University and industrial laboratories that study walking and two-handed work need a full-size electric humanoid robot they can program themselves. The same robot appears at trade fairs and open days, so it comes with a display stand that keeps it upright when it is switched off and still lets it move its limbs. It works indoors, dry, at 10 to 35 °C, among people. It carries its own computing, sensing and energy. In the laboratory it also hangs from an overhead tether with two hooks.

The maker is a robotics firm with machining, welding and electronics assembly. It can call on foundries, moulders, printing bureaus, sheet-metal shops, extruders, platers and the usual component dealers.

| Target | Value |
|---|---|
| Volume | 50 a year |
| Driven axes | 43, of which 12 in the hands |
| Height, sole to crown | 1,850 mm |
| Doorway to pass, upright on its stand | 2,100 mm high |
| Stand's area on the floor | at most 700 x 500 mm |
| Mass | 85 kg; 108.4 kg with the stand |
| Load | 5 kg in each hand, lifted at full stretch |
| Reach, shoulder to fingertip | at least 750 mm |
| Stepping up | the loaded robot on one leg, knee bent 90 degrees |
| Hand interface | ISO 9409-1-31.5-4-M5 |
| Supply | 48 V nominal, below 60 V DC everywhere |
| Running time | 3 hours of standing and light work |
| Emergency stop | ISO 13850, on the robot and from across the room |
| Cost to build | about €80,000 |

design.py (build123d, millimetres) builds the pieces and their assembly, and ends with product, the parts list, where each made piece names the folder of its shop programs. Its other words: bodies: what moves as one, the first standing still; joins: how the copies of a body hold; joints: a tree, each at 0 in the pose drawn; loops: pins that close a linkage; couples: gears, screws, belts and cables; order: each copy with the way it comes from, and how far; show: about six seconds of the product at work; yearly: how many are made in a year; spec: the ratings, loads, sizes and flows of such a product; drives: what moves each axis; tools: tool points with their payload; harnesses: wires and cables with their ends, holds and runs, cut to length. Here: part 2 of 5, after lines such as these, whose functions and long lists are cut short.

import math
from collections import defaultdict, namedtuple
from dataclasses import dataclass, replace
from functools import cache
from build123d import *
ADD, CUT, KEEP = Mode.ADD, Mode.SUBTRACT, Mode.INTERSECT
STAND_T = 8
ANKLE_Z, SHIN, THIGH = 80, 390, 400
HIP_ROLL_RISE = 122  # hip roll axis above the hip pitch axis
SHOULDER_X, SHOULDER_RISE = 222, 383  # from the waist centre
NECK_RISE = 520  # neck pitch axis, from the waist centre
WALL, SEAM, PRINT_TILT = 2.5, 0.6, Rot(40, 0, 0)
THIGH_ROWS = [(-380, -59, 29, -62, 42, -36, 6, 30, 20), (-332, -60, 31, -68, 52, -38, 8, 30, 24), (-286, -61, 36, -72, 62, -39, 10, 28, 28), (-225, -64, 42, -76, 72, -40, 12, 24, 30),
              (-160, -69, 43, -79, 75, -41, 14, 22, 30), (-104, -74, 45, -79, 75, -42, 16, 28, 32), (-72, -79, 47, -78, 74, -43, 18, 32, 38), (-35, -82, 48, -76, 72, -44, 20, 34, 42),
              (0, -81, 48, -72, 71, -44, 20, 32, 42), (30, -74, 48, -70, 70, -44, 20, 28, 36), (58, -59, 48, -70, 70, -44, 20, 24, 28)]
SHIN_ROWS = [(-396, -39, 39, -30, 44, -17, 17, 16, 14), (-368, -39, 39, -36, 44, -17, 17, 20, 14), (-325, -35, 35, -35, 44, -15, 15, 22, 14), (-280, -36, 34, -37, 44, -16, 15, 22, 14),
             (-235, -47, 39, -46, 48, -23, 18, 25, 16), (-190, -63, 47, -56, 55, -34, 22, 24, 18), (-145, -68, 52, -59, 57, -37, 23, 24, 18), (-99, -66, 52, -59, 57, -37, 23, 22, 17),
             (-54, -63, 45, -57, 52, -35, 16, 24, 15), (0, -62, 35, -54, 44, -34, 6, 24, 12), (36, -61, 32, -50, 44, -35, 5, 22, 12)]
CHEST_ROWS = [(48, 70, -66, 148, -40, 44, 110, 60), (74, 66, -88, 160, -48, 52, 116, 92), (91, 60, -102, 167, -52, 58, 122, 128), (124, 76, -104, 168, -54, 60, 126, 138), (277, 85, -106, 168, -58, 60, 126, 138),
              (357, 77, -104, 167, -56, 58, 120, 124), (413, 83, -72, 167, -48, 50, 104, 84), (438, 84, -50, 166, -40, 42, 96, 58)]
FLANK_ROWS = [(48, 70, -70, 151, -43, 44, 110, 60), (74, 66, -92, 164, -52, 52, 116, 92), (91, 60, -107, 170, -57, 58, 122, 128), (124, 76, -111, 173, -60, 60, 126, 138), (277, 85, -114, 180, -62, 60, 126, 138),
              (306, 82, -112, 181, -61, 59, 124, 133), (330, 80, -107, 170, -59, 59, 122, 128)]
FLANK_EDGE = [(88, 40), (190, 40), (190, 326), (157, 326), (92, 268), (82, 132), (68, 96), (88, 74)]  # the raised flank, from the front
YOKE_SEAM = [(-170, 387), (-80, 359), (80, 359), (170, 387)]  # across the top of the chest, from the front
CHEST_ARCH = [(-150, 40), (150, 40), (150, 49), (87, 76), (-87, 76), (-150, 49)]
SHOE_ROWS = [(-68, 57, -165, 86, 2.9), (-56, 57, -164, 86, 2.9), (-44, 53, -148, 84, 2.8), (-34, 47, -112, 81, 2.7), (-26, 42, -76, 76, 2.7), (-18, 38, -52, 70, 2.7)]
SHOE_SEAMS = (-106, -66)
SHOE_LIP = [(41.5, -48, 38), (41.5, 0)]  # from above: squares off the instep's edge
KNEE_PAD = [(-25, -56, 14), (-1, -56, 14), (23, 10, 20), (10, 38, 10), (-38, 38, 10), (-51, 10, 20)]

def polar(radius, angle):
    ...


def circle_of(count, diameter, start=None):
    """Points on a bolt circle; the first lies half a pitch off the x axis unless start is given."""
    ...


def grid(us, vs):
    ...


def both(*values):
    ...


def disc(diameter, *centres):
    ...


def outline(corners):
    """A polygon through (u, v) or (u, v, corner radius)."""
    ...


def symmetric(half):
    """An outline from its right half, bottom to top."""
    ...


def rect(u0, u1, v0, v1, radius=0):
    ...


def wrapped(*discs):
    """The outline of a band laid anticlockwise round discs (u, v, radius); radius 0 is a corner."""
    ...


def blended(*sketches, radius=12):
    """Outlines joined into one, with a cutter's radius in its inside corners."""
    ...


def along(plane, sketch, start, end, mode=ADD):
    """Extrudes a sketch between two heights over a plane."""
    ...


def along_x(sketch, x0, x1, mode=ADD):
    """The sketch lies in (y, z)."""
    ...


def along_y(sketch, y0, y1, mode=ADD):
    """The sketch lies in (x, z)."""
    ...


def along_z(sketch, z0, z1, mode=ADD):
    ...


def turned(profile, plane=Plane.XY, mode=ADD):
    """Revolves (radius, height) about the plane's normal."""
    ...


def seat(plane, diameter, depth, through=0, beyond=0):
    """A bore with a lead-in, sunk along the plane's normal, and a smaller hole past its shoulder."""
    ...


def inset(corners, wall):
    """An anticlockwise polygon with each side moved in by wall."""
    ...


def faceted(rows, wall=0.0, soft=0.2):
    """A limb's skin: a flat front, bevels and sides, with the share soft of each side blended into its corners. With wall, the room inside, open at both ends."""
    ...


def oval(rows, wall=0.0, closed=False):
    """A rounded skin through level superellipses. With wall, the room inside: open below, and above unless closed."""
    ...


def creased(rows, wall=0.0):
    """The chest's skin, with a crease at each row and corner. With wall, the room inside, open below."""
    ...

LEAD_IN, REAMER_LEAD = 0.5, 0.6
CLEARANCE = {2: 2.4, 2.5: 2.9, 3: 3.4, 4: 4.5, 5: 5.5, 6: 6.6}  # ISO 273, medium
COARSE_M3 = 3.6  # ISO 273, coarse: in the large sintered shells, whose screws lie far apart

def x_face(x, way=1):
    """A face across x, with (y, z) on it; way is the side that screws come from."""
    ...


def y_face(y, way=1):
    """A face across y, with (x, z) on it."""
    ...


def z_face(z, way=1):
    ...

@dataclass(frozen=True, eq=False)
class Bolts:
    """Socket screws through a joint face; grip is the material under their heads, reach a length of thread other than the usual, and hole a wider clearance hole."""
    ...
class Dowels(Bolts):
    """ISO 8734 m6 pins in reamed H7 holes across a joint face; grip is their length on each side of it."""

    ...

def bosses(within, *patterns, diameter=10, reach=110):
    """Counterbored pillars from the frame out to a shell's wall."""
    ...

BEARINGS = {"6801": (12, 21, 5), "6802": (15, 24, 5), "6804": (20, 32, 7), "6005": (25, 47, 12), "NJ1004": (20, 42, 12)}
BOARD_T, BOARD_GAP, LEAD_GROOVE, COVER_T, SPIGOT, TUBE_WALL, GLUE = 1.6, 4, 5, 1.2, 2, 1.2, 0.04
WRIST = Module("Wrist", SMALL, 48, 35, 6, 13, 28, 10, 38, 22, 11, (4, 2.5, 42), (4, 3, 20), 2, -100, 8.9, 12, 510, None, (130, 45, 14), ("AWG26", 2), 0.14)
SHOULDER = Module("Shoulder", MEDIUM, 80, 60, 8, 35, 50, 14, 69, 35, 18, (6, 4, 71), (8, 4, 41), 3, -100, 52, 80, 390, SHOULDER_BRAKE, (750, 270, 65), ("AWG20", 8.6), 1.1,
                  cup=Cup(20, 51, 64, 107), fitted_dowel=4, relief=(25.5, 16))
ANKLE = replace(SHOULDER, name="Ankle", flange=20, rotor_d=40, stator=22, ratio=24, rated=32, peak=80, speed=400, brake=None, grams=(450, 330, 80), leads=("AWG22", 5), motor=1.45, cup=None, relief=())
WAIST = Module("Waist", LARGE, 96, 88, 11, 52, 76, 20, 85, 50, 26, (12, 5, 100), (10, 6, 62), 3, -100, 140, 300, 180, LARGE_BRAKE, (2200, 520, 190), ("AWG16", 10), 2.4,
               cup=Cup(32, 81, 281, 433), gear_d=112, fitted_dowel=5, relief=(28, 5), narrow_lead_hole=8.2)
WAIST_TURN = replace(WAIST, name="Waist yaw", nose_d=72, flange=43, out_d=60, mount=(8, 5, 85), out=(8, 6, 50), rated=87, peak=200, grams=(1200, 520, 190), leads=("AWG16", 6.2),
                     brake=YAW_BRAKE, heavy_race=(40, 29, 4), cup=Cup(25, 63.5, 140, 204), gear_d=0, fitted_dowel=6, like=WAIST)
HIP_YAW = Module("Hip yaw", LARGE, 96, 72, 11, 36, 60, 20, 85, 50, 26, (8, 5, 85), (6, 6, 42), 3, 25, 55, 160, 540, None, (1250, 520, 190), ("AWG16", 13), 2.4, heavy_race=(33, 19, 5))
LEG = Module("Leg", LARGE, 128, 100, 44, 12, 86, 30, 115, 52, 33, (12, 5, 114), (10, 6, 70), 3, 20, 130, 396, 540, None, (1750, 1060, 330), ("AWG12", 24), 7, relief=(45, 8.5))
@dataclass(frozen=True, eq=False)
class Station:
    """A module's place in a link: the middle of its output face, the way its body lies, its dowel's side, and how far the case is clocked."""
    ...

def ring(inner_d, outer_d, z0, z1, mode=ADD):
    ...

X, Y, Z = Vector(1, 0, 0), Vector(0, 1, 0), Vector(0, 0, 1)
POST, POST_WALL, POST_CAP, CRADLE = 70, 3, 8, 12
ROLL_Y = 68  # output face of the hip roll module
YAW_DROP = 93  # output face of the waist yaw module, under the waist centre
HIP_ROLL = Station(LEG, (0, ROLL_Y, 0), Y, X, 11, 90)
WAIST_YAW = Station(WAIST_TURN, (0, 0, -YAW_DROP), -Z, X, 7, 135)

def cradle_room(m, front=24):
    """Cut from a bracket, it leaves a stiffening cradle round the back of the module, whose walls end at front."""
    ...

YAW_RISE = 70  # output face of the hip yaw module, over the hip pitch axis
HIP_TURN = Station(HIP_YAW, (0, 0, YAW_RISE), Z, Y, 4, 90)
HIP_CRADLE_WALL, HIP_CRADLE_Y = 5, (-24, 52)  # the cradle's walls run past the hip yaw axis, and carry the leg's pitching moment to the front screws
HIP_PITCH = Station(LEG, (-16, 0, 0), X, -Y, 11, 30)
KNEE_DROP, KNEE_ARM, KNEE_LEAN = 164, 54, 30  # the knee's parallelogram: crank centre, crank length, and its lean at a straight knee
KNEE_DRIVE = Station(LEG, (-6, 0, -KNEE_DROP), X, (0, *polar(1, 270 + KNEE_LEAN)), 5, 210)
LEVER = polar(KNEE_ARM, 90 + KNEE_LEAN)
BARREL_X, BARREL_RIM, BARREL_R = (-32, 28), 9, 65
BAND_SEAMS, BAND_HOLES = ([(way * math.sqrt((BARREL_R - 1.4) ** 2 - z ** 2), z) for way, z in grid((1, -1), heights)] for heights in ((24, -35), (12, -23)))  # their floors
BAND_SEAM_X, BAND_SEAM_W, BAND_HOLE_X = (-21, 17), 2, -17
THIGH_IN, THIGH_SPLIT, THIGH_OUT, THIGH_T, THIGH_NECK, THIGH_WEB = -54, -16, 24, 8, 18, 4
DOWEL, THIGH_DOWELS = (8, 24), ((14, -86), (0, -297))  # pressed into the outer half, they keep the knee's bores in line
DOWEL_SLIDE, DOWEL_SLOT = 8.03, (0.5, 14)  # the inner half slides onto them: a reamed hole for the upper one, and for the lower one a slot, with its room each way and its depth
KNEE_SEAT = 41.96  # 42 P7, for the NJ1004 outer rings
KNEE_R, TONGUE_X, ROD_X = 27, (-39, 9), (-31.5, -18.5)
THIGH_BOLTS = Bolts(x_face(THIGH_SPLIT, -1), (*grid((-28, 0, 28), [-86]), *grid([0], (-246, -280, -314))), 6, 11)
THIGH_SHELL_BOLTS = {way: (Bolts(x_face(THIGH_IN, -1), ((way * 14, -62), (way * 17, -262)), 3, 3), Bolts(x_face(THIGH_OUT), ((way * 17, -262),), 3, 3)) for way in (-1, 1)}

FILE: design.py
def make_hip_roll_bracket():
    """From the hip roll output to the case of the hip yaw module; its origin is on the roll axis."""
    station, half = replace(HIP_TURN, at=(0, 0, YAW_RISE - HIP_ROLL_RISE)), LEG.hub_r
    under, face = station.at[2] + 1, station.at[2] + HIP_YAW.nose
    with BuildPart() as bracket:
        along_y(wrapped((0, 0, half), (-half, under, 0), (half, under, 0)), ROLL_Y - HIP_ROLL.out_grip, ROLL_Y)
        cradle = wrapped((0, HIP_CRADLE_WALL, HIP_YAW.ring_r + HIP_CRADLE_WALL), (half, HIP_CRADLE_Y[1], 0), (-half, HIP_CRADLE_Y[1], 0))
        along_z(blended(cradle, rect(-half, half, 0, ROLL_Y - HIP_ROLL.out_grip)), under, face + 2 * CRADLE)
        along_z(cradle_room(HIP_YAW, HIP_CRADLE_Y[0]), face, face + 2 * CRADLE, CUT)
        along_z(rect(-37, 37, 0, ROLL_Y - HIP_ROLL.out_grip, 11), face, face + 2 * CRADLE, CUT)  # room for the hub's screws
        HIP_ROLL.cut_hub()
        station.cut_mount()
    return bracket.part


def make_hip_barrel():
    """Hangs on the hip yaw output, and holds the hip pitch module by its nose."""
    with BuildPart() as barrel:
        along_x(wrapped((0, 0, LEG.d / 2), (30, YAW_RISE, 0), (-30, YAW_RISE, 0)), *BARREL_X)
        along_x(wrapped((0, 0, BARREL_R), (32, YAW_RISE, 0), (-32, YAW_RISE, 0)), BARREL_X[0] + BARREL_RIM, BARREL_X[1] - BARREL_RIM)  # a raised band between two rims
        for y, z in BAND_SEAMS:
            along_y(wrapped(*[(x, z, BAND_SEAM_W / 2) for x in BAND_SEAM_X]), y, 1.1 * y, CUT)
        for y, z in BAND_HOLES:
            along_y(disc(4.2, (BAND_HOLE_X, z)), y, 1.1 * y, CUT)
        HIP_PITCH.cut_mount(BARREL_X[1] - BARREL_X[0])
        HIP_TURN.cut_hub()
        HIP_TURN.out_bolts.drill(YAW_RISE + BARREL_R)  # the driver reaches these screws from below
    return barrel.part


def thigh_webs(x0, x1):
    """The bridge over the crank and the web under it, where the thigh's halves meet."""
    along_x(wrapped((-28, -86, 10), (28, -86, 10)), x0, x1)
    along_x(wrapped((0, -314, 8), (0, -246, 8)), x0, x1)


def knee_seat(x, way, drop=THIGH):
    seat(Plane((x, 0, -drop), z_dir=X * way), KNEE_SEAT, BEARINGS["NJ1004"][2], 36, 2)


def dowel_slot():
    """The centres of the slot's ends; it points at the upper dowel."""
    upper, lower = map(Vector, THIGH_DOWELS)
    return [tuple(lower + (upper - lower).normalized() * room)[:2] for room in both(DOWEL_SLOT[0])]


def make_thigh_inner(slotted=True):
    """A ribbed plate with a solid neck, which alone takes the hip's roll torque as far as the bridge. It holds the knee crank's second bearing."""
    with BuildPart() as half:
        along_x(wrapped((0, 0, LEG.hub_r), (-35, -130, 10), (0, -THIGH, KNEE_R), (35, -130, 10)), THIGH_IN, TONGUE_X[0] - 1)
        for pocket in (symmetric([(31, -232, 9), (33, -194, 9)]), symmetric([(22, -366, 9), (25, -328, 9)]), *(wrapped((s * 19, -277, 7), (s * 18, -310, 7)) for s in (1, -1))):
            along_x(pocket, THIGH_IN + THIGH_WEB, THIGH_SPLIT, CUT)
        along_x(rect(-50, 50, -440, -338), TONGUE_X[0] - 4, THIGH_SPLIT, CUT)  # the lever pin's head passes here
        along_x(disc(2 * KNEE_R, (0, -THIGH)), THIGH_IN, TONGUE_X[0] - 1)
        along_x(wrapped((0, 0, LEG.hub_r), (-28, -86, 10), (28, -86, 10)), THIGH_IN, THIGH_IN + THIGH_NECK)
        along_x(disc(2 * LEG.hub_r), THIGH_IN, THIGH_SPLIT)
        thigh_webs(THIGH_IN, THIGH_SPLIT)
        along_x(disc(52), THIGH_IN, THIGH_SPLIT - HIP_PITCH.out_grip, CUT)
        along_x(disc(25, *grid(both(LEVER[0]), [LEVER[1] - KNEE_DROP])), THIGH_IN, THIGH_SPLIT, CUT)  # the key reaches the crank pin's screw here
        along_x(wrapped((-12, -213, 12), (12, -213, 12)), THIGH_IN, THIGH_SPLIT, CUT)
        along_x(disc(DOWEL_SLIDE, THIGH_DOWELS[0]), THIGH_IN, THIGH_SPLIT, CUT)
        if slotted:
            along_x(wrapped(*[(*end, DOWEL_SLIDE / 2) for end in dowel_slot()]), THIGH_SPLIT - DOWEL_SLOT[1], THIGH_SPLIT, CUT)
        HIP_PITCH.cut_hub(THIGH_SPLIT - THIGH_IN)
        for drop in (KNEE_DROP, THIGH):
            knee_seat(TONGUE_X[0] - 1, -1, drop)
        THIGH_BOLTS.drill(THIGH_SPLIT - THIGH_IN)
        for inner, _ in THIGH_SHELL_BOLTS.values():
            inner.tap()
    return half.part


def make_thigh_outer():
    x0, face = THIGH_OUT - THIGH_T, KNEE_DRIVE.at[0] + LEG.nose
    with BuildPart() as half:
        along_x(wrapped((28, -86, 10), (-28, -86, 10), (0, -KNEE_DROP, LEG.d / 2)), x0, THIGH_OUT)
        along_x(symmetric([(KNEE_R, -THIGH), (KNEE_R, -290, 60), (polar(LEG.d / 2, -17)[0], polar(LEG.d / 2, -17)[1] - KNEE_DROP)]), x0, THIGH_OUT)
        along_x(disc(LEG.d, (0, -KNEE_DROP)), x0, face)
        along_x(disc(2 * KNEE_R, (0, -THIGH)), TONGUE_X[1] + 1, THIGH_OUT)
        thigh_webs(THIGH_SPLIT, x0)
        along_x(disc(DOWEL[0], *THIGH_DOWELS), THIGH_SPLIT, THIGH_SPLIT + DOWEL[1] / 2 + REAMER_LEAD, CUT)
        KNEE_DRIVE.cut_mount(face - x0)
        knee_seat(TONGUE_X[1] + 1, 1)
        THIGH_BOLTS.tap()
        for _, outer in THIGH_SHELL_BOLTS.values():
            outer.tap(THIGH_T)
    return half.part


def make_dowel(diameter, length):
    """ISO 8734, m6."""
    with BuildPart() as dowel:
        along_z(disc(diameter + 0.012), -length / 2, length / 2)
        chamfer(dowel.edges().filter_by(GeomType.CIRCLE), LEAD_IN)
    return dowel.part


# At the ends of its travel the crank works on 27, and 396 N m put 14.7 kN into the rod: its GE17 spherical plain bearings bear 81 kN, and it buckles at 41 kN.
ROD_PIN, ROD_EYE, ROD_WIDTH = 17, 20, 18
ROD_BEARING, ROD_SPHERE = (30, 10), (25, 14)  # diameter and width of the outer ring, and of the inner one
PIN_SEAT, ROD_SEAT, LEVER_SEAT = ROD_PIN - 0.005, ROD_BEARING[0] - 0.03, ROD_PIN - 0.03  # pins 17 h6, eyes 30 P7, the shin's lever 17 S7
LEVER_FORK = [(sum(ROD_X) + way * (ROD_SPHERE[1] + 0.2)) / 2 for way in (-1, 1)]  # the lower bearing floats by 0.2 between these faces; the crank's locates the rod
CRANK_X, PIN_ROOT, KEEPER_T = (-18, -6), 0.5, 2
CRANK_PIN_END = CRANK_X[0] - ROD_SPHERE[1]
JOURNAL, JOURNAL_ROOT = ((28, TONGUE_X[0] - 1), (19.995, THIGH_IN + 1)), 2  # diameter and end of the crank's shaft, and of its j5 seat
KEEPER_BOLT = Bolts(x_face(CRANK_PIN_END, -1), (LEVER,), 5, KEEPER_T)


def make_knee_crank(rough=False):
    """One piece with its pin and with a shaft into the thigh's inner half, so that the rod pulls between two bearings, with 8 kN at most on each"""
    (shaft, shoulder), (journal, end) = JOURNAL
    with BuildPart() as crank:
        along_x(wrapped((0, 0, LEG.hub_r - 1), (*LEVER, 15)), *CRANK_X)
        replace(KNEE_DRIVE, at=(CRANK_X[1], 0, 0)).cut_hub(CRANK_X[1] - CRANK_X[0])
        along_x(disc(LEG.pilot_d), CRANK_X[0], CRANK_X[1] - SPIGOT - 0.5)
        along_x(disc(PIN_SEAT + 2 * PIN_ROOT * rough, LEVER), CRANK_PIN_END + 0.2, CRANK_X[0])  # short, so that the keeper clamps the bearing's inner ring
        along_x(disc(shaft + 2 * JOURNAL_ROOT * rough), shoulder, CRANK_X[0])
        along_x(disc(journal + 0.3 * rough), end, shoulder)
        rims = lambda d: crank.edges().filter_by(GeomType.CIRCLE).filter_by(lambda e: math.isclose(e.radius, d / 2)).sort_by(Axis.X)
        if not rough:
            fillet(rims(PIN_SEAT)[-1], PIN_ROOT)
            fillet(rims(shaft)[-1], JOURNAL_ROOT)
            chamfer(rims(journal)[0], 0.3)
        KEEPER_BOLT.tap()
    return crank.part


def make_rod_keeper():
    with BuildPart() as washer:
        ring(CLEARANCE[KEEPER_BOLT.size], 24, 0, KEEPER_T)
    return washer.part


def make_knee_rod():
    """A bar between two eyes, each with a shoulder for its bearing; its origin is the lower eye."""
    length, thick = THIGH - KNEE_DROP, ROD_X[1] - ROD_X[0]
    with BuildPart() as rod:
        with BuildSketch(Plane.YZ.offset(ROD_X[0])) as side:
            add(disc(2 * ROD_EYE, (0, 0), (0, length)))
            add(rect(-ROD_WIDTH / 2, ROD_WIDTH / 2, 0, length))
            fillet([v for v in side.vertices() if abs(abs(v.X) - ROD_WIDTH / 2) < 0.01], 12)
        extrude(amount=thick)
        for z in (0, length):
            seat(Plane((ROD_X[0], 0, z), z_dir=X), ROD_SEAT, (thick + ROD_BEARING[1]) / 2, ROD_BEARING[0] - 2.5, thick)
    return rod.part


def make_rod_bearing():
    with BuildPart() as outer:
        Cylinder(ROD_BEARING[0] / 2, ROD_BEARING[1])
        Sphere(ROD_SPHERE[0] / 2 + 0.03, mode=CUT)
    return outer.part


def make_rod_bearing_ball():
    with BuildPart() as inner:
        Sphere(ROD_SPHERE[0] / 2)
        ring(ROD_PIN, ROD_BEARING[0], -ROD_SPHERE[1] / 2, ROD_SPHERE[1] / 2, KEEP)
        chamfer(inner.edges().filter_by(GeomType.CIRCLE).sort_by(SortBy.RADIUS)[:2], PIN_ROOT)
    return inner.part


# The lever pin is pressed in up to its head, and a DIN 471 circlip on its other end keeps it from walking out
CIRCLIP_GROOVE, CIRCLIP_T, CIRCLIP_PLAY = (16.2, 1.1, 1.2), 1, 0.2  # the groove's diameter, width and land; the ring's thickness; the groove's distance from the lever
CIRCLIP_BACK, CIRCLIP_LUG, CIRCLIP_HOLE, CIRCLIP_GAP = 2.3, 3.8, 1.7, 2.4
GROOVE_START = TONGUE_X[0] - CRANK_X[1] - CIRCLIP_PLAY
GROOVE_END = GROOVE_START - CIRCLIP_GROOVE[1]
LEVER_PIN_END = GROOVE_END - CIRCLIP_GROOVE[2] - 1
LEVER_PIN = [(0, LEVER_PIN_END), (PIN_SEAT / 2 - 0.4, LEVER_PIN_END), (PIN_SEAT / 2, LEVER_PIN_END + 1),
             (PIN_SEAT / 2, GROOVE_END), (CIRCLIP_GROOVE[0] / 2, GROOVE_END), (CIRCLIP_GROOVE[0] / 2, GROOVE_START), (PIN_SEAT / 2, GROOVE_START),
             (PIN_SEAT / 2, 0), (10.5, 0), (10.5, 2.7), (10.2, 3), (0, 3)]
KNEE_THREAD, KNEE_HEX = (20, 1), (19, 1.5, 5)  # the hexagon: across flats, from, to
KNEE_PIN = [(0, -83), (9.3, -83), (9.995, -82.3), (9.995, -74.5), (9.2, -74.5), (9.2, -72.5), (9.995, -72.5), (9.995, 0), (13, 0), (13, KNEE_HEX[2]), (0, KNEE_HEX[2])]  # 20 h6; its nut clamps the inner rings


def make_pin(profile):
    with BuildPart() as pin:
        turned(profile)
    return pin.part


def make_circlip():
    """DIN 471, as it sits in its groove: it tapers from its back to two lugs for the pliers."""
    r, taper = CIRCLIP_GROOVE[0] / 2, CIRCLIP_BACK / 4
    lugs = grid(both(CIRCLIP_LUG / 2 + 1), [r + CIRCLIP_LUG / 2 - 0.5])
    with BuildPart() as clip:
        along_z(disc(2 * (r + CIRCLIP_BACK - taper), (0, -taper)), 0, CIRCLIP_T)
        along_z(disc(CIRCLIP_LUG, *lugs), 0, CIRCLIP_T)
        along_z(disc(CIRCLIP_HOLE, *lugs), 0, CIRCLIP_T, CUT)
        along_z(disc(2 * r), 0, CIRCLIP_T, CUT)
        along_z(rect(-CIRCLIP_GAP / 2, CIRCLIP_GAP / 2, 0, 2 * r), 0, CIRCLIP_T, CUT)
    return clip.part


def make_knee_pin():
    """A socket holds it by the hexagon while the nut is tightened."""
    across, z0, z1 = KNEE_HEX
    with BuildPart() as pin:
        turned(KNEE_PIN)
        with BuildSketch(Plane.XY.offset(z0)):
            Circle(across)
            RegularPolygon(across / 2, 6, major_radius=False, mode=CUT)
        extrude(amount=z1 - z0, mode=CUT)
    return pin.part


def make_lock_nut():
    """Self-locking, with the face and slots of KM4."""
    with BuildPart() as nut:
        turned([(KNEE_THREAD[0] / 2, 0), (13, 0), (16, 1.7), (16, 7.5), (KNEE_THREAD[0] / 2, 7.5)])
        with BuildSketch():
            with PolarLocations(16, 4):
                Rectangle(4, 4)
        extrude(amount=7.5, mode=CUT)
    return nut.part


THIGH_WINDOW = [(-44, -66), (-14, -79), (30, -72), (45, -68), (45, 90), (-44, 90)]
KNEE_NOTCH = [(-62, -390), (32, -390), (26, -372), (10, -332), (-40, -332), (-56, -372)]
CHEEK_R, CHEEK_X, HIP_LIFT = 70, (45, 76), 100
KNEE_TIE = Vector(35.8, 12, -300)


@cache
def thigh_skin(wall):
    return faceted(THIGH_ROWS, wall)


def make_thigh_shell(way):
    """The front (way -1) or rear half. The hip barrel shows through its window, and the knee module stands out of its side."""
    with BuildPart() as shell:
        add(thigh_skin(0))
        add(thigh_skin(WALL), mode=CUT)
        along_x(wrapped((0, 0, CHEEK_R), (-140, -400, 0), (140, -400, 0)), -100, 100, KEEP)
        along_y(outline(THIGH_WINDOW), -100, 100, CUT)
        along_y(rect(30, 100, -68, 90), -100, 100, CUT)
        if way < 0:
            with BuildPart(mode=Mode.PRIVATE) as cheek:  # wraps the front of the hip pitch motor
                turned([(65.5, CHEEK_X[0] - 12), (92, CHEEK_X[0] - 12), (92, CHEEK_X[0]), (73, CHEEK_X[1]), (65.5, CHEEK_X[1])], Plane.YZ.rotated((17, 0, 0)))
                along_x(wrapped((0, 0, CHEEK_R), (-56, -76, 8), (0, -96, 0)), 0, 100, KEEP)
                along_y(outline([(30, -100), (80, -100), (80, 0), (66, 36), (50, 56), (45.5, 56), (45.5, -67), (30, -71)]), -100, 100, KEEP)
            add(cheek.part)
            along_y(outline(KNEE_NOTCH), -100, -20, CUT)
            along(Plane.XY.rotated((HIP_LIFT - 2, 0, 0)), disc(2 * (HIP_YAW.ring_r + HIP_CRADLE_WALL) + 6), YAW_RISE - 2, 100, CUT)  # clears the hip roll bracket when the leg is lifted
        else:
            along_z(disc(220), 44, 80, CUT)  # passes under the pelvis
            along_x(disc(15, (KNEE_TIE.Y, KNEE_TIE.Z)), KNEE_TIE.X - 2.6, KNEE_TIE.X)  # seat for a tie mount
        along_x(disc(LEG.d + 3, (0, -KNEE_DROP)), 14, 100, CUT)
        along_x(outline([(-34, -385), (-18, -368), (26, -340), (30, -282), (90, -246), (90, -385)]), -100, 100, CUT)  # room for the folded calf
        along_y(rect(-100, 100, -400, 100), way * SEAM / 2, way * 100, KEEP)
        bosses(thigh_skin(WALL / 2), *THIGH_SHELL_BOLTS[way], reach=40)
    return shell.part


# ---------------------------------------------------------------- Shin (origin at the knee), ankle and foot (origin at the ankle)
ANKLE_ARM, ANKLE_CRANK_T, BALL_W, HEEL_HALF = 50, 9.5, 16, 34
STUD_D, STUD_GRIP, STUD_NUT = 8, 8, 6.8
# A rod end's stud is pressed through a reamed hole from behind. Its plain shank takes the rod's 1.95 kN with 310 MPa, and its thread lies outside the ball; z = 0 is the ball's seat
STUD_END = BALL_W + STUD_NUT + 1
ROD_STUD = [(0, -ANKLE_CRANK_T), (6, -ANKLE_CRANK_T), (6, -STUD_GRIP), (STUD_D / 2 + 0.015, -STUD_GRIP), (STUD_D / 2 + 0.015, -0.5), (STUD_D / 2 - 0.005, 0),
            (STUD_D / 2 - 0.005, STUD_END - 0.8), (STUD_D / 2 - 0.8, STUD_END), (0, STUD_END)]
ANKLE_DRIVES = {"inner": Station(ANKLE, (-40, 0, -86), X, -Y, 4, 0), "outer": Station(ANKLE, (30, 0, -172), -X, -Y, 4, 0)}
CALF_X, CALF_R = (-39, 29), 44
CROSS, FORK, PIVOT = 18, (19.1, 27.6), 10  # the cross has 0.2 of play between the bushes' flanges, and the pivots' heads stand 0.4 off the cheeks
SHIN_SPLIT = 22
SHIN_SHELL_BOLTS = (Bolts(x_face(-14, -1), ((0, -262), (0, -334)), 3, 3), Bolts(x_face(14), ((0, -262), (0, -334)), 3, 3),
                    Bolts(x_face(CALF_X[0], -1), ((-22, -129),), 3, 3), Bolts(x_face(CALF_X[1]), ((-22, -129),), 3, 3))
CALF_BOLTS = Bolts(y_face(CALF_R), ((-17, -129), (7, -129)), 3, 3)


@cache
def make_shin():
    upper, lower = (s.at[2] for s in ANKLE_DRIVES.values())
    with BuildPart() as shin:
        with BuildSketch(Plane.YZ.offset(CALF_X[0])) as side:
            add(outline([(-14, -SHIN), (14, -SHIN), (18, -236, 30), (CALF_R, -184, 44), (CALF_R, -73, 44), (KNEE_R, -42, 20), (KNEE_R, 0), (-34, 0), (-34, -50, 20),
                         (-CALF_R, -73, 44), (-CALF_R, -184, 44), (-18, -236, 30)]))
            add(wrapped((0, 0, KNEE_R), (*LEVER, 16), (-34, 0, 0)))
            add(disc(28, (0, -SHIN)))
            fillet(side.vertices().sort_by_distance((-34, 0, 0))[0], 60)
        extrude(amount=CALF_X[1] - CALF_X[0])
        for x0, x1 in ((CALF_X[0], -14), (14, CALF_X[1])):
            along_x(rect(-50, 50, -346, -226), x0, x1, CUT)
        for x0, x1 in ((CALF_X[0], -FORK[1]), (FORK[1], CALF_X[1])):
            along_x(rect(-50, 50, -410, -346), x0, x1, CUT)
        for x0, x1 in ((-14, -3), (3, 14)):
            along_x(wrapped((0, -315, 10), (0, -281, 11)), x0, x1, CUT)
        along_x(rect(-60, 60, -118, 70), TONGUE_X[1], CALF_X[1], CUT)
        along_x(rect(-60, 60, -230, -140), CALF_X[0], -14, CUT)
        along_x(rect(-60, 60, 27.5, 70), CRANK_X[1], TONGUE_X[1], CUT)
        along_x(disc(26), TONGUE_X[0] - 1, TONGUE_X[1] + 1)  # bears on the inner rings
        along_y(outline([(LEVER_FORK[0], -14, 6.5), (LEVER_FORK[1], -14, 6.5), (LEVER_FORK[1], 70), (LEVER_FORK[0], 70)]), -60, 60, CUT)
        along_y(outline([(-FORK[0], -410), (FORK[0], -410), (FORK[0], -356, 6.5), (-FORK[0], -356, 6.5)]), -30, 30, CUT)
        for station in ANKLE_DRIVES.values():
            along(station.plane, disc(ANKLE.d + 1), ANKLE.nose, 80, CUT)
            station.cut_mount()
        seat(Plane((TONGUE_X[0] - 1, 0, 0), z_dir=X), 20, 52)
        seat(Plane((TONGUE_X[0], *LEVER), z_dir=X), LEVER_SEAT, 52)
        along_x(disc(12, (0, -SHIN)), -40, 40, CUT)
        along_x(disc(11, (-35, (upper + lower) / 2)), -40, 40, CUT)  # cable way
        for bolts in SHIN_SHELL_BOLTS:
            bolts.tap()
        CALF_BOLTS.tap()
    return shin.part


@cache
def shin_skin(wall):
    return faceted(SHIN_ROWS, wall, 0.4)


def make_shin_shell():
    with BuildPart() as shell:
        add(shin_skin(0))
        add(shin_skin(WALL), mode=CUT)
        along_x(outline([(-90, -400), (SHIN_SPLIT, -400, 24), (SHIN_SPLIT, 16, 20), (-28, 16), (-44, 33), (-90, 33)]), -90, 90, KEEP)
        along_y(outline([(-29, -400), (29, -400), (27, -352, 20), (-27, -352, 20)]), -60, 0, CUT)  # arch over the ankle cross
        along_x(rect(SHIN_SPLIT - 5, 60, -232, -112, 8), 36, 70, CUT)  # the outer rod end swings in here
        bosses(shin_skin(WALL / 2), *SHIN_SHELL_BOLTS, reach=50)
    return shell.part


def make_calf_cover():
    """The cranks and rods run beside it"""
    with BuildPart() as cover:
        add(shin_skin(0))
        add(shin_skin(WALL), mode=CUT)
        along_y(outline([(-26, -335, 8), (26, -335, 8), (28, -118), (60, -118), (60, -66), (-37, -66), (-37, -215)]), SHIN_SPLIT + SEAM, 90, KEEP)
        bosses(shin_skin(WALL / 2), CALF_BOLTS, reach=20)
    return cover.part


def make_knee_pad():
    with BuildPart() as pad:
        add(shin_skin(-4))
        add(shin_skin(-0.1), mode=CUT)
        along_y(outline([(u, min(v, 35), r) for u, v, r in KNEE_PAD]), -90, 0, KEEP)
    return pad.part


def make_ankle_crank():
    """In its module's frame; the arm points away from the dowel."""
    with BuildPart() as crank:
        along_z(wrapped((0, 0, ANKLE.hub_r), (-ANKLE_ARM, 0, 9.5)), -ANKLE_CRANK_T, 0)
        Station(ANKLE, (0, 0, 0), Z, X, 4).cut_hub(ANKLE_CRANK_T)
        along_z(disc(13, (-ANKLE_ARM, 0)), STUD_GRIP - ANKLE_CRANK_T, 0, CUT)
        seat(Plane((-ANKLE_ARM, 0, STUD_GRIP - ANKLE_CRANK_T), z_dir=-Z), STUD_D, STUD_GRIP)
    return crank.part


def rod_centres(which):
    """The balls of an ankle rod, on the crank and at the heel, from the knee."""
    station = ANKLE_DRIVES[which]
    out = -station.body_way.X
    return Vector(station.at[0] + out * (ANKLE_CRANK_T + BALL_W / 2), ANKLE_ARM, station.at[2]), Vector(out * (HEEL_HALF + BALL_W / 2), ANKLE_ARM, -SHIN)


ROD_D, ROD_END, ROD_THREAD, JAM_NUT, BALL_R = 8, 32, 12, 4, 9.5


def rod_length(which):
    top, heel = rod_centres(which)
    return round((top - heel).length) - 2 * (ROD_END - ROD_THREAD)


def make_ankle_rod(which):
    with BuildPart() as rod:
        along_z(disc(ROD_D), 0, rod_length(which))
        chamfer(rod.edges().filter_by(GeomType.CIRCLE), LEAD_IN)
    return rod.part


def make_rod_end():
    """Its eye lies about x, and its shank points to +z."""
    with BuildPart() as housing:
        along_x(disc(25), -3.5, 3.5)
        turned([(0, 10), (3.4, 10), (3.4, 13), (5.5, 16), (5.5, ROD_END), (ROD_D / 2, ROD_END), (ROD_D / 2, ROD_END - ROD_THREAD - 3), (0, ROD_END - ROD_THREAD - 3)])
        Sphere(BALL_R + 0.04, rotation=(0, 90, 0), mode=CUT)
    return housing.part


def make_nut(height):
    """M8."""
    with BuildPart() as nut:
        with BuildSketch():
            RegularPolygon(6.5, 6, major_radius=False)
            Circle(ROD_D / 2, mode=CUT)
        extrude(amount=height)
    return nut.part


def make_rod_ball():
    with BuildPart() as ball:
        Sphere(BALL_R, rotation=(0, 90, 0))
        along_x(disc(12), -BALL_W / 2, BALL_W / 2)
        along_x(disc(3 * BALL_R), -BALL_W / 2, BALL_W / 2, KEEP)
        along_x(disc(STUD_D), -BALL_W, BALL_W, CUT)
    return ball.part


def make_ankle_cross():
    with BuildPart() as cross:
        along_z(symmetric([(10, -CROSS), (CROSS, -10), (CROSS, 10), (10, CROSS)]), -10, 10)
        along_x(disc(8), -CROSS, CROSS, CUT)
        along_y(disc(8), -CROSS, CROSS, CUT)
    return cross.part


def make_ankle_bush():
    """A flanged, lined bush; z runs out from the cross."""
    with BuildPart() as bush:
        turned([(5.015, FORK[0] - 1), (9, FORK[0] - 1), (9, FORK[0]), (6.015, FORK[0]), (6.015, FORK[0] + 7.4), (5.7, FORK[0] + 8), (5.015, FORK[0] + 8)])
    return bush.part


def make_shoulder_screw():
    """ISO 7379, 10 x 10, M8; z runs out from the cross."""
    with BuildPart() as screw:
        turned([(0, 5), (4, 5), (4, CROSS), (4.99, CROSS), (4.99, CROSS + PIVOT), (8, CROSS + PIVOT), (8, 34.4), (7.4, 35), (0, 35)])
        with BuildSketch(Plane.XY.offset(35)):
            RegularPolygon(2.5, 6, major_radius=False)
        extrude(amount=-4, mode=CUT)
    return screw.part


SOLE_Z, SOLE_T, FOOT_T = STAND_T - ANKLE_Z, 4, 8
FOOT_TOP = SOLE_Z + SOLE_T + FOOT_T
CLEVIS_BOLTS = Bolts(z_face(FOOT_TOP, -1), grid(both(14), (-23.5, ANKLE_ARM)), 5, 3)
SHOE_BOLTS = Bolts(z_face(FOOT_TOP), (*grid(both(30), [-92]), *grid(both(42), [12])), 3, 3)


def make_ankle_clevis():
    """Two lugs for the roll pins, and the heel post for the rods' studs."""
    y0, y1, inside = ANKLE_ARM - 9, ANKLE_ARM + 9, HEEL_HALF - STUD_GRIP
    with BuildPart() as clevis:
        along_z(rect(-22, 22, -FORK[1], y1), FOOT_TOP, FOOT_TOP + 8)
        along_y(wrapped((0, 0, 13), (-22, FOOT_TOP + 8, 0), (22, FOOT_TOP + 8, 0)), -FORK[1], y0)
        along_x(rect(-FORK[0], FORK[0], FOOT_TOP + 8, 20), -30, 30, CUT)
        along_x(rect(FORK[1], ANKLE_ARM, FOOT_TOP + 14, 20), -30, 30, CUT)
        along_y(symmetric([(22, FOOT_TOP + 8), (22, -26, 12), (HEEL_HALF, -8), (HEEL_HALF, 8), (inside, 8), (inside, -8, 4.5), (10, -17), (10, -36, 9)]), y0, y1)
        along_y(disc(12), -FORK[1], FORK[1], CUT)
        along_x(disc(STUD_D, (ANKLE_ARM, 0)), -HEEL_HALF, HEEL_HALF, CUT)
        CLEVIS_BOLTS.tap()
    return clevis.part


def footprint(less):
    return wrapped((-12, -126, 37 - less), (12, -126, 37 - less), (2, -40, 55 - less), (10, 46, 39 - less), (-10, 46, 39 - less), (-2, -40, 55 - less))


def make_foot_plate():
    with BuildPart() as plate:
        along_z(footprint(7), FOOT_TOP - FOOT_T, FOOT_TOP)
        along_z(rect(-20, 20, -140, -45, 9), FOOT_TOP - 4, FOOT_TOP, CUT)
        CLEVIS_BOLTS.drill(FOOT_T)
        SHOE_BOLTS.tap(FOOT_T)
    return plate.part


def make_sole():
    with BuildPart() as sole:
        along_z(footprint(0), 0, SOLE_T)
    return sole.part


def make_shoe():
    with BuildPart() as shoe:
        add(oval(SHOE_ROWS))
        with BuildPart(mode=CUT):  # the seams of toe cap and instep
            for y in SHOE_SEAMS:
                along_x(rect(y - 1, y + 1, -70, 0), -70, 70)
            add(oval(SHOE_ROWS, 0.9), mode=CUT)
        add(oval(SHOE_ROWS, WALL), mode=CUT)
        along_x(outline([(-46, -17), (-10, -30, 30), (100, -34), (100, 0), (-46, 0)]), -70, 70, CUT)  # room for the shin and the rod ends
        along_z(symmetric(SHOE_LIP), -34, 0, CUT)
        bosses(oval(SHOE_ROWS, WALL / 2), SHOE_BOLTS, reach=27)
        SHOE_BOLTS.drill(45)
    return shoe.part


# ---------------------------------------------------------------- Waist (origin where roll and pitch cross)
FLOOR_Z, FLOOR_T, LEG_X, WAIST_LEAN, WAIST_SWAY = 95, 10, 75, [-15, 45], 20
WAIST_ROLL = Station(WAIST, (0, 71, 0), Y, X, 8, 225)
WAIST_PITCH = Station(WAIST, (-LEG_X, 0, 0), X, Y, 7, 270)
YOKE_T, YOKE_HALF, YOKE_FRONT, BEARING_PLATE_T = 12, WAIST_TURN.ring_r, -71, 14
BEARING_PLATE_HALF, CROWN_R = 63, 47  # the front plate's top falls away on both sides, so that the chest's floor clears it at full lean and sway
CROSS_HALF, CROSS_T = 31, 12
CROSS_SIDE, CROSS_FRONT, CROSS_REAR = LEG_X - 1, YOKE_FRONT + 1, WAIST_ROLL.at[1] - WAIST_ROLL.out_grip
YOKE_BOLTS = Bolts(y_face(YOKE_FRONT, -1), grid(both(14, 40), [YOKE_T / 2 - YAW_DROP]), 5, 8)
STAR_BOLTS = Bolts(y_face(YOKE_FRONT - BEARING_PLATE_T, -1), circle_of(8, 57), 3, 2)
# Both joints of the cross face forward, so that its front piece is drawn straight off the two dowels, and frees the pitch module
CROSS_BOLTS = {"side": Bolts(y_face(CROSS_REAR), grid([CROSS_SIDE - CROSS_T / 2], both(23)), 5, 3),
               "front": Bolts(y_face(CROSS_FRONT + CROSS_T, -1), grid([CROSS_T / 2 - CROSS_SIDE], both(23)), 5, 7)}
FLOOR_BOLTS = {side: Bolts(z_face(FLOOR_Z), grid([side * (LEG_X + 7)], (-28, 0, 28)), 6, 4) for side in (1, -1)}
YOKE_DOWELS = Dowels(YOKE_BOLTS.face, grid(both(27), [YOKE_T / 2 - YAW_DROP]), 4, 8)
CROSS_DOWELS = {joint: Dowels(bolts.face, ((bolts.points[0][0], 0),), 3, 6) for joint, bolts in CROSS_BOLTS.items()}
FLOOR_DOWELS = {side: Dowels(z_face(FLOOR_Z), grid([side * (LEG_X + 7)], both(14)), 4, 8) for side in (1, -1)}
WAIST_SEAT = 47.02  # 47 G7: the 6005 outer rings float, and the modules' own bearings locate the axes
TRUNNION = [(5, -24.5), (12.1, -24.5), (12.505, -23.5), (12.505, -12), (14.5, -12), (14.5, -11), (10.015, -11), (10.015, -1), (9.6, 0), (5, 0)]


def make_waist_yoke():
    y0, y1 = WAIST_ROLL.at[1] + 1, WAIST_ROLL.at[1] + WAIST.nose
    with BuildPart() as yoke:
        along_z(rect(-YOKE_HALF, YOKE_HALF, YOKE_FRONT, y1), -YAW_DROP, YOKE_T - YAW_DROP)
        along_y(blended(wrapped((0, 0, WAIST.ring_r), (-YOKE_HALF, -60, 0), (YOKE_HALF, -60, 0)), rect(-YOKE_HALF, YOKE_HALF, -YAW_DROP, 0), radius=40), y0, y1)
        fillet(yoke.edges().sort_by_distance((0, y0, YOKE_T - YAW_DROP))[0], 11)
        WAIST_YAW.cut_hub(YOKE_T)
        WAIST_ROLL.cut_mount()
        YOKE_BOLTS.tap()
        YOKE_DOWELS.ream()
    return yoke.part


def make_waist_front():
    ridge = CROWN_R / math.cos(math.radians(WAIST_SWAY))
    shoulder = ridge - BEARING_PLATE_HALF * math.tan(math.radians(WAIST_SWAY))
    with BuildPart() as plate:
        along_y(symmetric([(BEARING_PLATE_HALF, -YAW_DROP, 10), (BEARING_PLATE_HALF, shoulder, 12), (0, ridge, CROWN_R)]), YOKE_FRONT - BEARING_PLATE_T, YOKE_FRONT)
        along_y(rect(-50, 50, -74, -42, 7), YOKE_FRONT - 10, YOKE_FRONT, CUT)
        seat(Plane((0, YOKE_FRONT, 0), z_dir=-Y), WAIST_SEAT, BEARINGS["6005"][2], 42, 2)
        for side in (1, -1):  # the flanks step back from a raised centre panel
            along_y(rect(side * 49, side * 70, -100, 60), YOKE_FRONT - BEARING_PLATE_T, YOKE_FRONT - BEARING_PLATE_T + 2, CUT)
        YOKE_BOLTS.drill(BEARING_PLATE_T)
        YOKE_DOWELS.ream(BEARING_PLATE_T)
        STAR_BOLTS.tap()
    return plate.part


def make_waist_star():
    """The eight-pointed guard ring of the roll axis's front bearing."""
    with BuildPart() as star:
        along_z(outline([(*polar((46, 33)[k % 2], 22.5 * k), 3) for k in range(16)]), 0, STAR_BOLTS.grip)
        along_z(disc(34), 0, STAR_BOLTS.grip, CUT)
        for k in range(8):  # each point is pierced
            along_z(Rot(0, 0, 45 * k) * outline([(29.5, -7.5, 1.2), (40, 0, 1.2), (29.5, 7.5, 1.2)]), 0, STAR_BOLTS.grip, CUT)
        along_z(disc(CLEARANCE[3], *STAR_BOLTS.points), 0, STAR_BOLTS.grip, CUT)
    return star.part

def make_waist_cross_rear():
    """On the roll output; it carries the pitch module."""
    y0, y1, x1 = CROSS_FRONT + CROSS_T, WAIST_ROLL.at[1], WAIST.nose - LEG_X
    half, edge = WAIST.hub_r, WAIST.hub_r + 1
    with BuildPart() as cross:
        along_y(outline([(-CROSS_SIDE, -half), (16, -half, 40), (CROSS_SIDE, -CROSS_HALF), (CROSS_SIDE, CROSS_HALF), (16, half, 40), (-CROSS_SIDE, half)]), CROSS_REAR, y1)
        along_x(wrapped((y1, -edge, 0), (y1, edge, 0), (0, 0, WAIST.ring_r), (y0, CROSS_HALF, 0), (y0, -CROSS_HALF, 0), (0, 0, WAIST.ring_r)), -CROSS_SIDE, x1)
        fillet(cross.edges().sort_by_distance((x1, CROSS_REAR, 0))[0], 6.5)
        WAIST_ROLL.cut_hub()
        WAIST_PITCH.cut_mount()
        CROSS_BOLTS["front"].tap()
        CROSS_DOWELS["front"].ream()
        CROSS_BOLTS["side"].drill(y1 - CROSS_REAR)
        CROSS_DOWELS["side"].ream(y1 - CROSS_REAR)
    return cross.part


def make_waist_cross_front():
    """Closes the cross, and carries both trunnions."""
    x0, y1 = CROSS_SIDE - CROSS_T, CROSS_FRONT + CROSS_T
    with BuildPart() as cross:
        along_z(outline([(-CROSS_SIDE, CROSS_FRONT), (CROSS_SIDE, CROSS_FRONT, 10), (CROSS_SIDE, CROSS_REAR), (x0, CROSS_REAR), (x0, y1, 9), (-CROSS_SIDE, y1)]), -CROSS_HALF, CROSS_HALF)
        for at in (X * CROSS_SIDE, Y * CROSS_FRONT):
            seat(Plane(at, z_dir=-at), 20, CROSS_T)
        CROSS_BOLTS["side"].tap()
        CROSS_DOWELS["side"].ream()
        CROSS_BOLTS["front"].drill(CROSS_T)
        CROSS_DOWELS["front"].ream(CROSS_T)
    return cross.part


def make_chest_leg(side):
    """The right one (side -1) is driven; the left one runs on a bearing."""
    x0, x1 = side * LEG_X, side * (LEG_X + BEARING_PLATE_T)
    with BuildPart() as plate:
        along_x(wrapped((0, 0, WAIST.hub_r if side < 0 else CROSS_HALF), (38, FLOOR_Z, 0), (-38, FLOOR_Z, 0)), x0, x1)
        along_x(rect(-19, 19, 46 if side < 0 else 38, 70, 9), x0, x1, CUT)
        if side < 0:
            WAIST_PITCH.cut_hub(BEARING_PLATE_T)
        else:
            seat(Plane.YZ.offset(x0), WAIST_SEAT, BEARINGS["6005"][2], 42, 2)
        FLOOR_BOLTS[side].tap()
        FLOOR_DOWELS[side].ream()
    return plate.part


# ---------------------------------------------------------------- Chest (origin at the waist centre)
SIDE_X, SIDE_T, FRAME_Y, FRAME_T, TOP_Z, TOP_T = 163, 7, 41, 6, 426, 8
DECK = FLOOR_Z + FLOOR_T
EYE_X, EYE_Z, SCANNER_Z, SCANNER_D, CAMERA_Z = 133, 439, 285, 88, 388
SHOULDER_PITCH = Station(SHOULDER, (SIDE_X + 1 - SHOULDER_X, 0, 0), -X, Y, 10, 0)
NECK_YAW = Station(WRIST, (0, 0, TOP_Z + TOP_T + 1 - NECK_RISE), -Z, X, 6, 0)
EDGE_X = both(SIDE_X - SIDE_T / 2)
FRAME_BOLTS = {"floor": Bolts(z_face(DECK, -1), grid(EDGE_X, both(24)), 4, 6), "top": Bolts(z_face(TOP_Z), grid(EDGE_X, both(18, 28)), 4, 5, 11),
               "front": Bolts(y_face(-FRAME_Y, -1), grid(EDGE_X, (130, 230, 330)), 3, 3), "rear": Bolts(y_face(FRAME_Y), grid(EDGE_X, (130, 230, 330)), 3, 3)}
FRONT_FACE, REAR_FACE = -FRAME_Y - FRAME_T, FRAME_Y + FRAME_T
CHEST_BOLTS = Bolts(y_face(FRONT_FACE, -1), (*grid(both(136), (330, 350)), *grid(both(113), [382])), 3, 3, hole=COARSE_M3)
CHEST_FLOOR_BOLTS = replace(CHEST_BOLTS, points=grid(both(62), [FLOOR_Z + FLOOR_T / 2]))
CHEST_SIDE_BOLTS = [Bolts(x_face(side * (SIDE_X + 0.5), side), ((FRONT_FACE + FRAME_T / 2, 338),), 3, 2) for side in (1, -1)]
FLANK_BOLTS = Bolts(y_face(FRONT_FACE, -1), (*grid([99], (204, 234)), *grid([152], (150, 290))), 3, 3)
BACK_BOLTS = Bolts(y_face(REAR_FACE), grid(both(138), (140, 350)), 3, 3, hole=COARSE_M3)
SCANNER_BOLTS = Bolts(y_face(FRONT_FACE), grid(both(24), (SCANNER_Z - 18, SCANNER_Z + 18)), 3, FRAME_T)
CAMERA_BOLTS = Bolts(y_face(FRONT_FACE), grid(both(10), [CAMERA_Z]), 3, FRAME_T)
COMPUTER, COMPUTER_Z = (110, 46, 100), 172
COMPUTER_BOLTS = {y: Bolts(y_face(y), grid(both(45), (COMPUTER_Z - 40, COMPUTER_Z + 40)), 3, 3) for y in (FRONT_FACE, FRAME_Y)}
POWER_BOARD, POWER_Z, POWER_LIFT = (210, 96), 284, 9
POWER_BOLTS = Bolts(y_face(FRAME_Y, -1), grid(both(34, 100), (POWER_Z - 43, POWER_Z + 43)), 3, POWER_LIFT + BOARD_T)
BATTERY = (210, 72, 232)
BATTERY_BOLTS = Bolts(y_face(REAR_FACE), (*grid(both(114), [123]), *grid(both(97), [345])), 4, 4)
BATTERY_PANEL = (-30, 30, 200, 226)  # the pack's main switch and charging socket
IMU_BOLTS = Bolts(z_face(DECK), grid(both(17), [-24]), 3, 3)
RADIO_BOLTS = Bolts(y_face(FRAME_Y, -1), grid(both(10), [392]), 3, 3)
RESISTOR, RESISTOR_Z = (90, 14, 40), 240
RESISTOR_BOLTS = Bolts(y_face(-FRAME_Y), grid(both(39), [RESISTOR_Z]), 4, 4)
STOP_HEAD = 40  # the mushroom, and the collar under it that fills the back cover's hole
STOP_AT, FAN_X, FAN_Z, FAN, FAN_T, FAN_HOLES = (0, 374), 57, 369, 60, 25, 25
FAN_BOLTS = Bolts(y_face(REAR_FACE), ((FAN_X + FAN_HOLES, FAN_Z - FAN_HOLES), (FAN_X - FAN_HOLES, FAN_Z + FAN_HOLES)), 4, FAN_T, 5)
POWER_SOCKETS = {"J1": (74, 24), "J2": (92, -23), "J3": (-92, -23), "J4": (-92, 2), "J5": (46, 30), "J6": (-68, 30), "J7": (20, 40), "J8": (-48, -40), "J9": (70, -7), "J10": (90, -6),
                 "J11": (-48, 41), "J12": (-22, 32), "J13": (52, 42), "J14": (-64, 42), "J15": (58, -41), "J16": (-65, -41), "J22": (92, -34), "J23": (-92, -34), "J24": (-92, 13)}  # on the board, seen from the front
POWER_FUSES = {ref: (x - math.copysign(23, x), z) for ref, (x, z) in POWER_SOCKETS.items() if ref in ("J2", "J3", "J4", "J5", "J6", "J7")} | {"J16": (-69.5, -34)}  # each holder has a peg
# Windows lighten the frame between its screws: half width, from and to for one on the centre line; from and to both ways for a pair.
WINDOW_R, FLOOR_WINDOWS, TOP_WINDOW = 10, ((90, 58, 106), (62, -2, 34)), (70, 112, -22, 22)
FRONT_WINDOW, FRONT_WINDOWS = (36, 120, 204), ((62, 146, 120, 190), (108, 146, 202, 236), (46, 146, 248, 318), (26, 98, 334, 388))
REAR_WINDOW, REAR_WINDOWS = (36, 120, 230), ((110, 146, 156, 334), (55, 98, 120, 230), (6, 92, 251, 317))
LEG_CABLE = (134, 0)  # where the leg and waist cables leave the chest


def either_side(bolts):
    return replace(bolts, points=(*bolts.points, *[(-u, v) for u, v in bolts.points]))


def plate_windows(middle, pairs, y0, y1):
    half, *heights = middle
    along_y(rect(-half, half, *heights, WINDOW_R), y0, y1, CUT)
    for side, (x0, x1, *heights) in grid((1, -1), pairs):
        along_y(rect(side * x0, side * x1, *heights, WINDOW_R), y0, y1, CUT)


def make_chest_floor():
    with BuildPart() as floor:
        along_z(symmetric([(SIDE_X + 1, FRONT_FACE, 4), (SIDE_X + 1, REAR_FACE, 4), (108, REAR_FACE, 10), (108, 118, 10)]), FLOOR_Z, DECK)
        for half, y0, y1 in FLOOR_WINDOWS:
            along_z(rect(-half, half, y0, y1, WINDOW_R), FLOOR_Z, DECK, CUT)
        along_z(disc(36, *grid(both(LEG_CABLE[0]), [LEG_CABLE[1]])), FLOOR_Z, DECK, CUT)
        for bolts in (*FLOOR_BOLTS.values(), FRAME_BOLTS["floor"]):
            bolts.drill(FLOOR_T)
        for dowels in FLOOR_DOWELS.values():
            dowels.ream(FLOOR_T)
        IMU_BOLTS.tap(FLOOR_T)
        CHEST_FLOOR_BOLTS.tap()
    return floor.part


def make_chest_side():
    with BuildPart() as plate:
        along_x(symmetric([(FRAME_Y, DECK), (FRAME_Y, TOP_Z, 8)]), SIDE_X - SIDE_T, SIDE_X)
        along_x(rect(-26, 26, 180, 320, 10), SIDE_X - SIDE_T, SIDE_X, CUT)
        replace(SHOULDER_PITCH, at=(SIDE_X + 1, 0, SHOULDER_RISE)).cut_mount()
        for bolts in FRAME_BOLTS.values():
            bolts.tap()
    return plate.part


def make_chest_top():
    with BuildPart() as plate:
        along_z(rect(-SIDE_X - 0.5, SIDE_X + 0.5, -37, 37, 8), TOP_Z, TOP_Z + TOP_T)
        along_z(disc(WRIST.d + 2), TOP_Z, TOP_Z + TOP_T + 1 - WRIST.nose, CUT)
        replace(NECK_YAW, at=(0, 0, TOP_Z + TOP_T + 1)).cut_mount()
        along_z(disc(24, *grid(both(EYE_X), [0])), TOP_Z, EYE_Z)
        along_z(disc(8, *grid(both(EYE_X), [0])), TOP_Z, EYE_Z, CUT)
        for side in (1, -1):  # the screws that carry the hoisted robot lie in a rebate
            along_z(rect(side * (SIDE_X - SIDE_T - 1), side * 170, -40, 40), TOP_Z + FRAME_BOLTS["top"].grip, TOP_Z + TOP_T, CUT)
            along_z(Rot(0, 0, 90 - 90 * side) * rect(*TOP_WINDOW, 12), TOP_Z, TOP_Z + TOP_T, CUT)
        FRAME_BOLTS["top"].drill()
        COLLAR_BOLTS.tap(TOP_T)
    return plate.part


def make_chest_front_plate():
    with BuildPart() as plate:
        along_y(symmetric([(SIDE_X + 0.5, DECK), (SIDE_X + 0.5, 362, 8), (120, 402, 8)]), FRONT_FACE, -FRAME_Y)
        plate_windows(FRONT_WINDOW, FRONT_WINDOWS, FRONT_FACE, -FRAME_Y)
        for bolts in (FRAME_BOLTS["front"], SCANNER_BOLTS, CAMERA_BOLTS, COMPUTER_BOLTS[FRONT_FACE]):
            bolts.drill(FRAME_T)
        for bolts in (CHEST_BOLTS, *CHEST_SIDE_BOLTS, either_side(FLANK_BOLTS), RESISTOR_BOLTS):
            bolts.tap(FRAME_T)
    return plate.part


def make_chest_rear_plate():
    with BuildPart() as plate:
        along_y(symmetric([(SIDE_X + 0.5, DECK), (SIDE_X + 0.5, 362, 8), (120, 402, 8)]), FRAME_Y, REAR_FACE)
        plate_windows(REAR_WINDOW, REAR_WINDOWS, FRAME_Y, REAR_FACE)
        along_y(disc(FAN - 4, *grid(both(FAN_X), [FAN_Z])), FRAME_Y, REAR_FACE, CUT)
        for bolts in (FRAME_BOLTS["rear"], COMPUTER_BOLTS[FRAME_Y]):
            bolts.drill(FRAME_T)
        for bolts in (BACK_BOLTS, BATTERY_BOLTS, POWER_BOLTS, RADIO_BOLTS, STOP_BOLTS, either_side(FAN_BOLTS)):
            bolts.tap(FRAME_T)
    return plate.part


STOP_BOLTS = Bolts(y_face(REAR_FACE), grid(both(19), [STOP_AT[1] - 16]), 3, 3)
COLLAR_BOLTS = Bolts(z_face(TOP_Z + TOP_T), grid(both(60), [14]), 3, 3)


def make_lifting_eye():
    """DIN 580, M8."""
    with BuildPart() as eye:
        turned([(0, -13), (4, -13), (4, 0), (10, 0), (10, 3), (6, 6), (0, 6)])
        with Locations((0, 0, 18.5)):
            Torus(14, 4, rotation=(90, 0, 0))
    return eye.part


def chest_openings():
    along_x(disc(94, (0, SHOULDER_RISE)), 150, 200, CUT)
    along_x(disc(94, (0, SHOULDER_RISE)), -150, -200, CUT)
    along_z(rect(-70, 70, -33, 33, 20), 420, 450, CUT)
    along_z(disc(30, *grid(both(EYE_X), [0])), 420, 450, CUT)
    along_y(outline(CHEST_ARCH), -150, 150, CUT)


def flank_outline(side, grow=0.0):
    return outline([(side * p.X, p.Y) for p in inset(FLANK_EDGE, -grow)])


def make_chest_shell():
    with BuildPart() as shell:
        add(creased(CHEST_ROWS))
        add(creased(CHEST_ROWS, WALL), mode=CUT)
        along_y(rect(-200, 200, 0, 450), -SEAM / 2, -150, KEEP)
        chest_openings()
        for side in (1, -1):
            along_y(flank_outline(side, SEAM), -150, 0, CUT)
        along_y(disc(SCANNER_D + 2, (0, SCANNER_Z)), -150, -60, CUT)
        along_y(disc(16, (0, CAMERA_Z)), -150, -60, CUT)
        along_y(disc(4, (0, 148)), -150, -60, CUT)  # microphone port
        with BuildPart(mode=CUT):
            along_y(outline([(x, z + step) for step, way in ((-SEAM, 1), (SEAM, -1)) for x, z in YOKE_SEAM[::way]]), -150, -40)
            add(creased(CHEST_ROWS, 0.9), mode=CUT)
        bosses(creased(CHEST_ROWS, WALL / 2), CHEST_BOLTS, CHEST_FLOOR_BOLTS, *CHEST_SIDE_BOLTS, reach=60)
    return shell.part


@cache
def make_flank_panel():
    with BuildPart() as panel:
        add(creased(FLANK_ROWS))
        along_y(flank_outline(1), -150, -SEAM / 2, KEEP)
        add(creased(CHEST_ROWS, WALL), mode=CUT)
        with BuildPart(mode=CUT):
            add(creased(FLANK_ROWS, WALL))
            along_y(flank_outline(1, -4), -150, -3, KEEP)
        along_y(outline(CHEST_ARCH), -150, 150, CUT)
        bosses(creased(FLANK_ROWS, WALL / 2), FLANK_BOLTS, reach=80)
    return panel.part
